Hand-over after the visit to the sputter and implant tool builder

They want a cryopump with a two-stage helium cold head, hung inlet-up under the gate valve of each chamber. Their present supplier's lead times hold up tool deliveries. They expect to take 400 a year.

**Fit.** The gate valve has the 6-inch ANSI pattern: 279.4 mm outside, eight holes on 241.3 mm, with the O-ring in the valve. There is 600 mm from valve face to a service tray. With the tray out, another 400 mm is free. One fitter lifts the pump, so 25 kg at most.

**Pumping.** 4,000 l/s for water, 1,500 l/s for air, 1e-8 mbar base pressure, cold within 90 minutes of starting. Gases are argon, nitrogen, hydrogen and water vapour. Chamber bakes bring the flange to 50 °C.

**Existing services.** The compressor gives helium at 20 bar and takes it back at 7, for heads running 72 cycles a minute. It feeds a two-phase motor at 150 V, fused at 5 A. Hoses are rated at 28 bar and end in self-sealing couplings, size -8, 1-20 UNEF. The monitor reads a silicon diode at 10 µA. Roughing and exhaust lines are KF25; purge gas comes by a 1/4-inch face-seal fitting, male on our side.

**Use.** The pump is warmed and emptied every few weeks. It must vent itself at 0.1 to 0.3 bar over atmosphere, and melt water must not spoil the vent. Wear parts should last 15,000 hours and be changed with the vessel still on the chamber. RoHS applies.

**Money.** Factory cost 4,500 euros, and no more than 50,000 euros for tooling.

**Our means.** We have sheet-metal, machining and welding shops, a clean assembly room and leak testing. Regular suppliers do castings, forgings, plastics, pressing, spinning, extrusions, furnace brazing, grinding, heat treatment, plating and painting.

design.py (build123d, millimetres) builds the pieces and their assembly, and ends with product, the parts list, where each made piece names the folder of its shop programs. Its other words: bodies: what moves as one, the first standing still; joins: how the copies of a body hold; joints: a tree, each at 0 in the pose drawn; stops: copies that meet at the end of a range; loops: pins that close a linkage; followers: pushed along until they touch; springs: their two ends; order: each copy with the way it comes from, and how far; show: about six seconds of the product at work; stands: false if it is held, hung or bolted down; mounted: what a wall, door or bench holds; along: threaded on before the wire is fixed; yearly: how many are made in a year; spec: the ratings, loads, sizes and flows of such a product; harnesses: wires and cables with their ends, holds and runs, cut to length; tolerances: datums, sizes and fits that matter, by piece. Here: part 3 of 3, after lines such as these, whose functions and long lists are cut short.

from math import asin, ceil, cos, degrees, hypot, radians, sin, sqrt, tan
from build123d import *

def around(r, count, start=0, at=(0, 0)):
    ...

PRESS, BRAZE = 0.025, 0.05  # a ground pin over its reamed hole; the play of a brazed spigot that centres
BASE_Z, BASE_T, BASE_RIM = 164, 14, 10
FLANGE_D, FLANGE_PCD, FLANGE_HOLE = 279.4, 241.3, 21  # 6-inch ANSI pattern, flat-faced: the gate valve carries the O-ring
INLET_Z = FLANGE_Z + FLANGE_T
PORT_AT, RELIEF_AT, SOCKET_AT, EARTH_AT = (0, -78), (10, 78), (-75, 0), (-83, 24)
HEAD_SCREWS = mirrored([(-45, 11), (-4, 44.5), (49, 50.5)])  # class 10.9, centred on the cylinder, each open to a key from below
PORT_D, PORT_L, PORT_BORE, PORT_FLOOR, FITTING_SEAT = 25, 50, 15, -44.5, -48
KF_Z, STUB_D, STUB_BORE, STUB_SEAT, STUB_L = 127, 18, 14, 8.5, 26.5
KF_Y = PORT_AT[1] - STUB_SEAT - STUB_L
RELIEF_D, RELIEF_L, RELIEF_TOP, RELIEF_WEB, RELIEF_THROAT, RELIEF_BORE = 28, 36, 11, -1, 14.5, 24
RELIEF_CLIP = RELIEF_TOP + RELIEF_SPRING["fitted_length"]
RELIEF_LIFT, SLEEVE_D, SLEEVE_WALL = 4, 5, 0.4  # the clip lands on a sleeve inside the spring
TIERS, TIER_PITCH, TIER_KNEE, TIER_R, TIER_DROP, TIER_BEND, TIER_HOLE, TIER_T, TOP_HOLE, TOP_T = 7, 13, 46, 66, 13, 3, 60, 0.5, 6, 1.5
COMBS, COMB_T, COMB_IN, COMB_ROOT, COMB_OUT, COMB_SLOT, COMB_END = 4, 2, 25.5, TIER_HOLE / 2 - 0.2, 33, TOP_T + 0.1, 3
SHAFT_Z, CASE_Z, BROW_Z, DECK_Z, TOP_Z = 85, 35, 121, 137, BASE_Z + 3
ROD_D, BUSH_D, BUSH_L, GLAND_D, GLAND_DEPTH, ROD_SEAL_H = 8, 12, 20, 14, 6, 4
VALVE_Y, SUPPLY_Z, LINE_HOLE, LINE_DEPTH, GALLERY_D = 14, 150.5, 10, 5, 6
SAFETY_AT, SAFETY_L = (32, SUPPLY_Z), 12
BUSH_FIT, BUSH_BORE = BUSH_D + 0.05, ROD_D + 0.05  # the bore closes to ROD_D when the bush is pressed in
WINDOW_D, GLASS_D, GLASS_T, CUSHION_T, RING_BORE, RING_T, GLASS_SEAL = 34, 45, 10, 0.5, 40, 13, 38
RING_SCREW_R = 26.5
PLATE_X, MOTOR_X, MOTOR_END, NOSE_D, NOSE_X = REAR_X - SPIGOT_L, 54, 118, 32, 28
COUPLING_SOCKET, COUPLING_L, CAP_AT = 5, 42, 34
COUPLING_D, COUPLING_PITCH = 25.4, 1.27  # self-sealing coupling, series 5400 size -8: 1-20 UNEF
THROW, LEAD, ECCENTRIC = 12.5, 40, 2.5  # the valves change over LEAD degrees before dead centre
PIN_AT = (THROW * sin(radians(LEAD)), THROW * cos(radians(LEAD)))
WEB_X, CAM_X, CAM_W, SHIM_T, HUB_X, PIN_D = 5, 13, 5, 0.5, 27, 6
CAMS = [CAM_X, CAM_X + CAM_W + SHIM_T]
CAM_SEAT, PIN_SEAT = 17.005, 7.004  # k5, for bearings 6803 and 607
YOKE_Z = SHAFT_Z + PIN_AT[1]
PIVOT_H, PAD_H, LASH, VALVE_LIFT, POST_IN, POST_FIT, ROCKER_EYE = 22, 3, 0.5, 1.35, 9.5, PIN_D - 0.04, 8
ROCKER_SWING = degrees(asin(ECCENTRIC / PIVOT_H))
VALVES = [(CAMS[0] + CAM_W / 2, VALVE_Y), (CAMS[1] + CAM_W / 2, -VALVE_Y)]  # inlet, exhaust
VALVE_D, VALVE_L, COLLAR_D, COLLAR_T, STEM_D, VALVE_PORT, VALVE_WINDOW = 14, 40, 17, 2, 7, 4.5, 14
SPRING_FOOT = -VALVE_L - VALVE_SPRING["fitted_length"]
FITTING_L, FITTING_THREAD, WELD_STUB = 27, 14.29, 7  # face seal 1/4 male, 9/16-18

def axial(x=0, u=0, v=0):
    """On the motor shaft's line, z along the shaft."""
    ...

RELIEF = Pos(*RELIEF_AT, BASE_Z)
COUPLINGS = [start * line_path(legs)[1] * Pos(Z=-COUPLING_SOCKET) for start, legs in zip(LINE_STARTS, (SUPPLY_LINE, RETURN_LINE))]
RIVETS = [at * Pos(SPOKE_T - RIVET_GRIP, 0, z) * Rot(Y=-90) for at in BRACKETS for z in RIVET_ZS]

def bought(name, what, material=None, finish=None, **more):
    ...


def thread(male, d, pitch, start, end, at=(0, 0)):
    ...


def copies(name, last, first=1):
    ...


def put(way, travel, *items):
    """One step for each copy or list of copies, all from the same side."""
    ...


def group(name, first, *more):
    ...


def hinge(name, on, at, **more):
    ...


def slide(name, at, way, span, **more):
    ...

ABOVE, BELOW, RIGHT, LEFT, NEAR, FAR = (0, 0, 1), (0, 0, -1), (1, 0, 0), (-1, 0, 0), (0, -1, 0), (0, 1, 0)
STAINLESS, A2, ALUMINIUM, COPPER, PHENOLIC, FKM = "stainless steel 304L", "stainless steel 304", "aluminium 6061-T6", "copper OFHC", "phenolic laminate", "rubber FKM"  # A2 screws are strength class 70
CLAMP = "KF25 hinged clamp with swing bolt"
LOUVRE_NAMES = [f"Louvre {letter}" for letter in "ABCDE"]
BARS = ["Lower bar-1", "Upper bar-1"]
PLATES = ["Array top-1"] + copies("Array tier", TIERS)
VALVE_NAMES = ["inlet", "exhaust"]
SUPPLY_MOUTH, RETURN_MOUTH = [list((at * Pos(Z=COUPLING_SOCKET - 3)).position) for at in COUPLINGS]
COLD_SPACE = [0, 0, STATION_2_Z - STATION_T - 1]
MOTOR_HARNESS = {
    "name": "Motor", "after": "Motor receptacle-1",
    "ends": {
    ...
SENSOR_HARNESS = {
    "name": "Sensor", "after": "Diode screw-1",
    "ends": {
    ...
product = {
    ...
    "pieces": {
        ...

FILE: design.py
        **bought("Charcoal", "activated coconut charcoal granules, one layer of 1.5", "charcoal", "black paint", grams=8),
        **bought("First regenerator", "stack of 200-mesh bronze gauze discs 40 x 76", "phosphor bronze", grams=300),
        **bought("Second regenerator", "bismuth shot 0.25 between gauze pads, 17 x 80", "bismuth", "dark grey paint", grams=110),
        **bought("First seal", "spring-energised PTFE piston seal 50 x 44 x 4", "PTFE", "white plastic", flexible=True),
        **bought("Second seal", "spring-energised PTFE piston seal 22 x 18 x 3", "PTFE", "white plastic", flexible=True),
        **bought("Rod seal", "spring-energised PTFE rod seal 8 x 14 x 4", "PTFE", "white plastic", flexible=True),
        **bought("Stem seal", "polyimide-filled PTFE piston cap seal 7 x 6.2 x 1.8", "PTFE", "white plastic", flexible=True),
        **bought("Sight glass", "toughened borosilicate sight glass 45 x 10, 40 bar, ground to 0.1", "glass", "clear"),
        **bought("Window cushion", "glass-filled PTFE washer 45 x 40 x 0.5", "PTFE", "white plastic"),
        **bought("Helium relief valve", "relief valve 24 bar, M10x1", "brass", threads=[thread(True, LINE_HOLE, 1, 0, -SAFETY_L)]),
        **bought("Check valve", "cartridge check valve 6 x 9, opens at 0.4 bar", A2),
        **bought("Helium coupling", "self-sealing helium coupling 5400 size -8, male half 1-20 UNEF with weld socket for 1/2 inch tube", A2,
                 threads=[thread(True, COUPLING_D, COUPLING_PITCH, 19, COUPLING_L)]),
        **bought("Coupling cap", "dust cap 1-20 UNEF for helium coupling", A2, threads=[thread(False, COUPLING_D, COUPLING_PITCH, CAP_AT, COUPLING_L)]),
        **bought("Purge fitting", "face seal 1/4 male weld body", "stainless steel 316L", threads=[thread(True, FITTING_THREAD, 1.411, FITTING_L - 15.7, FITTING_L - 4.8)]),
        **bought("Purge cap", "face seal 1/4 cap with gasket", "stainless steel 316L", threads=[thread(False, FITTING_THREAD, 1.411, FITTING_L - 13, FITTING_L)]),
        **bought("Centring ring", "KF25 centring ring", A2),
        **bought("Blank flange", "KF25 blank flange", A2),
        **bought("Clamp half", CLAMP, "aluminium"),
        **bought("Clamp pin", CLAMP, A2),
        **bought("Clamp bolt", CLAMP, A2, threads=[thread(True, 6, 1, 12, 42)]),
    },
    "bodies": {
        "frame": ["Crankcase-1"],
        "crank": ["Crank-1", "Motor shaft-1", "Shaft key-1", "Crank washer-1", "Crank screw, thread lock-1", "Crank pin-1", "Drive bearing inner-1", "Crank clip-1", "Circlip-1",
                  *copies("Bearing shim", 2), *copies("Valve bearing inner", 2)],
        "drive roller": ["Drive bearing outer-1"],
        # Each displacer can rock a little on its pin to follow the bore
        "displacers": ["Yoke-1", "Drive rod-1", "Tail rod-1", "Displacer cap-1", "Seal ring-1", "First seal-1", "First displacer-1", "First regenerator-1",
                       "Displacer link-1", "Seal sleeve-1", "Second seal-1", "Second displacer-1", "Second regenerator-1", *copies("Link pin", 2), *copies("Pin plug", 4)],
        **{f"{name} {body}": [f"{piece}-{k}" for piece in pieces] for k, name in enumerate(VALVE_NAMES, 1)
           for body, pieces in (("roller", ["Valve bearing outer"]), ("rocker", ["Rocker", "Rocker bush"]),
                                ("valve", ["Valve stem", "Valve clip"] + ["Stem O-ring", "Stem seal"] * (name == "inlet")))},
        "relief": ["Relief poppet-1", "Relief O-ring-1", "Relief clip-1"],
        "cover": ["Inlet cover-1"],
    },
    "joins": [
        # Vacuum-furnace brazes
        *[[f"{a}-1", f"{b}-1", "braze"] for a, b in (("First cylinder", "Base plate"), ("Step ring", "First cylinder"), ("Second cylinder", "Step ring"),
                                                     ("First station", "First cylinder"), ("Second station", "Second cylinder"), ("Standpipe", "Base plate"),
                                                     ("Purge tube", "Port body"), ("Roughing stub", "Port body"), ("Supply tube", "Line flange"))],
        ["Return tube-1", "Line flange-2", "braze"],
        # TIG welds; the couplings are welded with their poppets out
        ["Vessel tube-1", "Base plate-1", "weld"], ["Inlet flange-1", "Vessel tube-1", "weld"], ["Purge fitting-1", "Port body-1", "weld"],
        ["Helium coupling-1", "Supply tube-1", "weld"], ["Helium coupling-2", "Return tube-1", "weld"],
        # Tin-silver solder
        *[[name, "Radiation shield-1", "solder"] for name in ["Shield doubler-1", *copies("Shield bracket", 4)]],
        [*BARS, "solder"], *[[f"{ring}-1", bar, "solder"] for ring in LOUVRE_NAMES for bar in BARS],
        # Indium-tin solder, which melts at 118 C and spares the charcoal's epoxy
        *[[plate, name, "solder"] for plate in PLATES for name in copies("Array comb", COMBS)],
        # Low-outgassing cryogenic epoxy
        *[[layer, plate, "glue"] for layer, plate in zip(copies("Charcoal", TIERS + 1), PLATES)],
        ["Displacer cap-1", "First displacer-1", "glue"], ["Displacer link-1", "Second displacer-1", "glue"], ["Yoke guide-1", "Crankcase-1", "glue"],
        ["Drive rod-1", "Yoke-1", "glue"], ["Tail rod-1", "Yoke-1", "glue"],
        # Snapped and pressed
        ["Strainer-1", "Standpipe-1", "press"],
        ["First regenerator-1", "First displacer-1", "press"], ["Second regenerator-1", "Second displacer-1", "press"],
        *[[pin, name, "press"] for k, name in ((1, "Displacer cap-1"), (2, "First displacer-1")) for pin in [f"Link pin-{k}", *copies("Pin plug", 2 * k, 2 * k - 1)]],
        *[[name, "Seal ring-1", "press"] for name in copies("Pin plug", 2)],
        *[[f"Rocker bush-{k}", f"Rocker-{k}", "press"] for k in (1, 2)],
        *[[nut, name, "press"] for nut, name in zip(copies("Clinch nut", 4), copies("Shield bracket", 4))],
        *[[name, "Crankcase-1", "press"] for name in copies("Bush", 2)],
        *[[name, "Crank-1", "press"] for name in ["Crank pin-1", *copies("Valve bearing inner", 2)]],
        ["Drive bearing inner-1", "Crank pin-1", "press"], ["Rocker post-1", "Motor plate-1", "press"], ["Socket cap-1", "Sensor socket-1", "press"],
    ],
    "joints": [
        hinge("crank", "frame", axial(NOSE_X)),  # it cools when it turns clockwise, seen through the sight glass
        hinge("drive roller", "crank", axial(0, *PIN_AT)),
        slide("displacers", (0, 0, YOKE_Z), ABOVE, [-THROW - PIN_AT[1], THROW - PIN_AT[1]]),
        *[joint for name, (x, y) in zip(VALVE_NAMES, VALVES) for joint in (
            hinge(f"{name} roller", "crank", axial(x, 0, -ECCENTRIC)),
            hinge(f"{name} rocker", "frame", axial(x, 0, PIVOT_H), range=[-ROCKER_SWING - 0.1, ROCKER_SWING + 0.1]),
            slide(f"{name} valve", (x, y, TOP_Z), ABOVE, [0, VALVE_LIFT]))],
        slide("relief", RELIEF.position, BELOW, [0, RELIEF_LIFT], holds_by="load"),
        slide("cover", (0, 0, INLET_Z), ABOVE, [0, 80], loose=True, holds_by=["Inlet cover-1", "Inlet flange-1"]),
    ],
    "stops": [
        {"joint": "inlet valve", "at": 0, "between": ["Valve stem-1", "Inlet valve body-1"]},
        {"joint": "exhaust valve", "at": 0, "between": ["Valve stem-2", "Exhaust valve body-1"]},
        # The poppet shuts on its O-ring; the metal behind it only limits the squeeze
        {"joint": "relief", "at": 0, "between": ["Relief poppet-1", "Relief body-1"]},
        {"joint": "relief", "at": RELIEF_LIFT, "between": ["Relief clip-1", "Relief sleeve-1"]},
    ],
    "loops": [{"type": "slot", "between": ["displacers", "drive roller"], "at": list(axial(0, *PIN_AT).position), "axis": [1, 0, 0], "along": [0, 1, 0]}],
    # A rocker has no spring: upright it lies on its bearing, otherwise it floats between bearing and stem
    "followers": [follower for k, name in enumerate(VALVE_NAMES, 1) for follower in (
        {"joint": f"{name} rocker", "between": [f"Rocker-{k}", f"Valve bearing outer-{k}"], "toward": (-1) ** k},
        {"joint": f"{name} valve", "between": [f"Valve stem-{k}", f"Rocker-{k}"], "toward": -1})],
    "springs": [
        *[{"copy": f"Valve spring-{k}", "from": ["frame", [*at, TOP_Z - VALVE_L]], "to": [f"{name} valve", [*at, TOP_Z + SPRING_FOOT]]}
          for k, (name, at) in enumerate(zip(VALVE_NAMES, VALVES), 1)],
        {"copy": "Relief spring-1", "from": ["frame", [*RELIEF_AT, BASE_Z + RELIEF_TOP]], "to": ["relief", [*RELIEF_AT, BASE_Z + RELIEF_CLIP]]},
    ],
    "harnesses": [MOTOR_HARNESS, SENSOR_HARNESS],
    "order": [
        *group("cold finger", "Base plate-1", put(ABOVE, 20, "First cylinder-1", "Step ring-1"), put(ABOVE, 50, "First station-1", "Second cylinder-1", "Second station-1", "Standpipe-1")),
        *group("port tee", "Port body-1", put(ABOVE, 70, "Purge tube-1"), put(NEAR, 20, "Roughing stub-1")),
        *group("supply line", "Line flange-1", put(RIGHT, 20, "Supply tube-1")),
        *group("return line", "Line flange-2", put(RIGHT, 20, "Return tube-1")),
        *group("vessel", "@cold finger", put(ABOVE, 320, "Vessel tube-1"), put(ABOVE, 20, "Inlet flange-1")),
        *group("port", "@port tee", put(BELOW, 20, "Purge fitting-1")),
        *[step for k, name in enumerate(("supply", "return")) for step in group(
            name, f"@{name} line", put(Plane(COUPLINGS[k]).z_dir, 20, f"Helium coupling-{k + 1}", f"Coupling cap-{k + 1}"))],
        *[step for k in range(1, 5) for step in group(f"bracket-{k}", f"Shield bracket-{k}", put(BELOW, 20, f"Clinch nut-{k}"))],
        *group("shield", "Radiation shield-1", put(ABOVE, 200, "Shield doubler-1", *copies("@bracket", 4)),
               *[put(Plane(at).z_dir, 10, name) for at, name in zip(RIVETS, copies("Bracket rivet", 8))]),
        *group("louvres", BARS[0], put(ABOVE, 30, BARS[1], *[f"{ring}-1" for ring in LOUVRE_NAMES])),
        *[step for k, plate in enumerate(PLATES, 1) for step in group(f"plate-{k}", plate, put(BELOW, 30, f"Charcoal-{k}"))],
        # The coated plates stand in a fixture while the combs are hooked in and soldered
        *group("array", copies("@plate", TIERS + 1),
               [{"put": [name], "path": [[-x, -y, 0], [0, 0, 110]]} for name, (x, y) in zip(copies("Array comb", COMBS), around(COMB_OUT - COMB_ROOT, COMBS))]),
        *group("second stage", "Second displacer-1", put(BELOW, 100, "Second regenerator-1", "Displacer link-1", "Second seal-1", "Seal sleeve-1")),
        *group("displacers", "First displacer-1", put(BELOW, 100, "First regenerator-1", "Displacer cap-1", "First seal-1", "Seal ring-1"),
               put(ABOVE, 30, "@second stage"), put(RIGHT, 45, "Link pin-2", "Pin plug-3"), put(LEFT, 20, "Pin plug-4")),
        # The PTFE cap is stretched on over a loading cone, then closed to size in a sleeve
        *group("inlet stem", "Valve stem-1", put(BELOW, 40, "Stem O-ring-1", "Stem seal-1")),
        *[step for k, name, stem, rings in ((1, "Inlet", "@inlet stem", ["Valve O-ring-1", "Valve O-ring-3"]), (2, "Exhaust", "Valve stem-2", ["Valve O-ring-2"]))
          for step in group(f"valve {k}", f"{name} valve body-1", put(BELOW, 40, *rings), put(ABOVE, 65, stem),
                            put(BELOW, 35, f"Valve spring-{k}"), put(LEFT, 15, f"Valve clip-{k}"))],
        *[step for k in (1, 2) for step in group(f"rocker {k}", f"Rocker-{k}", put(LEFT, 10, f"Rocker bush-{k}"))],

        *group("crank", "Crank-1", put(LEFT, 20, "Crank pin-1"),
               put(RIGHT, 30, ["Valve bearing inner-1", "Valve bearing outer-1"], "Bearing shim-1", ["Valve bearing inner-2", "Valve bearing outer-2"],
                   "Bearing shim-2", "Circlip-1")),
        *group("drive", "Motor plate-1", put(LEFT, 20, "Rocker post-1"), put(RIGHT, 70, ["Motor-1", "Motor shaft-1"], "Housing O-ring-1"),
               put(LEFT, 60, "Case O-ring-1", copies("Motor screw, thread lock", 4), "@rocker 2", "Rocker shim-1", "@rocker 1"), put(ABOVE, 15, "Rocker clip-1"),
               put(BELOW, 15, "Shaft key-1"), put(LEFT, 40, "@crank", "Crank washer-1", "Crank screw, thread lock-1", ["Drive bearing inner-1", "Drive bearing outer-1"]),
               put(NEAR, 15, "Crank clip-1")),
        # The receptacle comes with its harness soldered on: plug and ring terminal pass its hole, and hang free while it is screwed in
        *group("end", "End plate-1", put(LEFT, 15, "Housing O-ring-2"), put(RIGHT, 25, "Port O-ring-4", "Motor receptacle-1"),
               put(LEFT, 15, "Lug washer-1", "Earth screw-2", "Cable clip-1", "Clip screw, thread lock-1")),
        *group("check valve", "Check valve-1", put(BELOW, 15, "Check O-ring-1")),
        {"put": ["Crankcase-1"]},
        *put(ABOVE, 55, "Bush-1"), *put(BELOW, 45, "Bush-2"), *put(RIGHT, 80, "Yoke guide-1", "Yoke-1"), *put(ABOVE, 70, "Drive rod-1"),
        *put(BELOW, 80, "Tail rod-1", "Plug O-ring-1", "Tail plug-1"),
        *put(RIGHT, 90, "@drive", copies("Plate screw", 4), "Motor housing-1", "@end", copies("Housing screw", 8)),
        *put(ABOVE, 100, "Rod seal-1", "@valve 1", "@valve 2", "@check valve", "Gland plate-1", copies("Gland screw, thread lock", 3)),
        *put(LEFT, 25, "Window O-ring-1", "Sight glass-1", "Window cushion-1", "Window ring-1", copies("Window screw", 4)),
        *put(FAR, 20, "Line O-ring-3", "Helium relief valve-1"),
        *put(RIGHT, 13, copies("Line O-ring", 2), "@supply", "@return"),
        *[{"put": [name], "path": [[13, 0, 0], [0, side * 150, 0]]} for name, side in zip(copies("Line screw", 4), (-1, 1, 1, -1))],
        # The cold head goes into the cylinder, and comes out for service, as one unit
        *put(ABOVE, 100, "Head O-ring-1", "@displacers"), *put(RIGHT, 45, "Link pin-1", "Pin plug-1"), *put(LEFT, 20, "Pin plug-2"),
        *put(ABOVE, 310, "@vessel"), *put(BELOW, 150, copies("Head screw", len(HEAD_SCREWS))), *put(ABOVE, 270, "Strainer-1"),
        # The sensor is wired through the inlet while the vessel is empty; its leads are soldered to the socket under the base
        *[{"put": [name], "path": [[0, 0, -15], [-30, 0, 0], [0, 0, 100]]} for name in ("Diode foil-1", "Diode-1", "Diode washer-1", "Diode screw-1")],
        *put(BELOW, 180, "Port O-ring-2", "Sensor socket-1", copies("Port screw", 7, 5)),
        *put(ABOVE, 210, "First foil-1", "@shield", copies("Shield washer", 6), copies("Shield screw", 6),
             "Second foil-1", "@array", copies("Array washer", 4), copies("Array screw", 4),
             copies("Louvre foil", 4), "@louvres", copies("Louvre washer", 4), copies("Louvre screw", 4)),
        *group("relief valve", "Relief poppet-1", put(ABOVE, 70, "Relief O-ring-1", "Relief body-1", "Relief sleeve-1", "Relief spring-1"), put(LEFT, 15, "Relief clip-1")),
        *put(BELOW, 200, ["Port O-ring-1", "Port O-ring-3"], "@port"),
        *put(BELOW, 180, "@relief valve", copies("Port screw", 4), "Earth screw-1", "Socket cap-1", "Purge cap-1"),
        *put(NEAR, 20, "Centring ring-1", "KF O-ring-1", "Blank flange-1"),
        *put(RIGHT, 35, "Clamp half-1"), *put(LEFT, 35, "Clamp half-2"), *put(BELOW, 20, "Clamp bolt-1"), *put(NEAR, 20, copies("Clamp pin", 2)),
        *put(LEFT, 30, "Clamp washer-1", "Wing nut-1"), *put(ABOVE, 30, "Inlet cover-1"),
    ],
    "show": [{"move": {"cover": 80}, "seconds": 1}, {"move": {"crank": 1800}, "seconds": 4.2, "steady": True},
             {"move": {"relief": RELIEF_LIFT}, "seconds": 0.4}, {"move": {"relief": 0}, "seconds": 0.4}],
    "tolerances": {
        **{name: {"features": [{"at": [d / 2, 0, z], "size": size} for d, z in seats]} for name, size, seats in (
            ("Bush", "js6", [(BUSH_FIT, BUSH_L / 2)]), ("Crank", "js5", [(CAM_SEAT, CAMS[1])]),
            ("Crank pin", "js5", [(PIN_SEAT, 0), (PIN_D + PRESS, WEB_X + 2)]), ("Rocker post", "js5", [(PIN_D + PRESS, PLATE_X + POST_IN / 2)]))},
        "Window ring": {"datums": [[RING_SCREW_R, 0, 0]], "features": [{"at": [(GLASS_D + RING_BORE) / 4, 0, GLASS_T + CUSHION_T], "place": 0.03}]},
        "together": [["Displacer cap", "Seal ring"]],
    },
    "spec": {
        "mates": [["Inlet flange-1", f"PCD {FLANGE_PCD}"], ["Roughing stub-1", "KF25 flange", [0, KF_Y, KF_Z], NEAR],
                  ["Purge fitting-1", "face seal 1/4 male", [*PORT_AT, BASE_Z - PORT_L - FITTING_L], BELOW],
                  ["Relief body-1", "KF25 flange", [*RELIEF_AT, BASE_Z - RELIEF_L], BELOW], *[[name, "1-20 UNEF"] for name in copies("Helium coupling", 2)]],
        "vacuum": ["Vessel tube-1", "Base plate-1", "Inlet flange-1", "Port body-1", "Roughing stub-1", "Relief body-1"],
        "wetted": ["Radiation shield-1", "First cylinder-1", "Second cylinder-1", "First station-1", "Second station-1", "Step ring-1", "Purge tube-1", "Relief poppet-1",
                   "Standpipe-1", "Shield doubler-1", *PLATES, *copies("Array comb", COMBS), *[f"{ring}-1" for ring in LOUVRE_NAMES], *BARS, *copies("Shield bracket", 4)],
        "meets": ["Ar", "N2", "H2", "water vapour"], "mbar": 1e-8, "bake_c": 60, "bar": 20, "range_c": [-263, 60], "rpm": 72, "volts": 150, "watts": 75, "grams": 20000,
        # The load at mid-stroke, where the crank needs 2.1 Nm with the valves; near dead centre it peaks at 210 N
        "work": [{"drive": "crank", "by": "motor", "out": "displacers", "travel": 2 * THROW, "newtons": 150, "rated": 2500}],
        "loads": [{"in": name, "bar": 24} for name in ("Crankcase-1", "Motor housing-1", "First cylinder-1", "Second cylinder-1")],
        "flows": [{"of": "helium", "bar": 20, "in": SUPPLY_MOUTH, "out": COLD_SPACE, "open": {"crank": 90}, "shut": {"crank": 270}},
                  {"of": "helium", "bar": 20, "in": COLD_SPACE, "out": RETURN_MOUTH, "open": {"crank": 270}, "shut": {"crank": 90}}],
    },
}
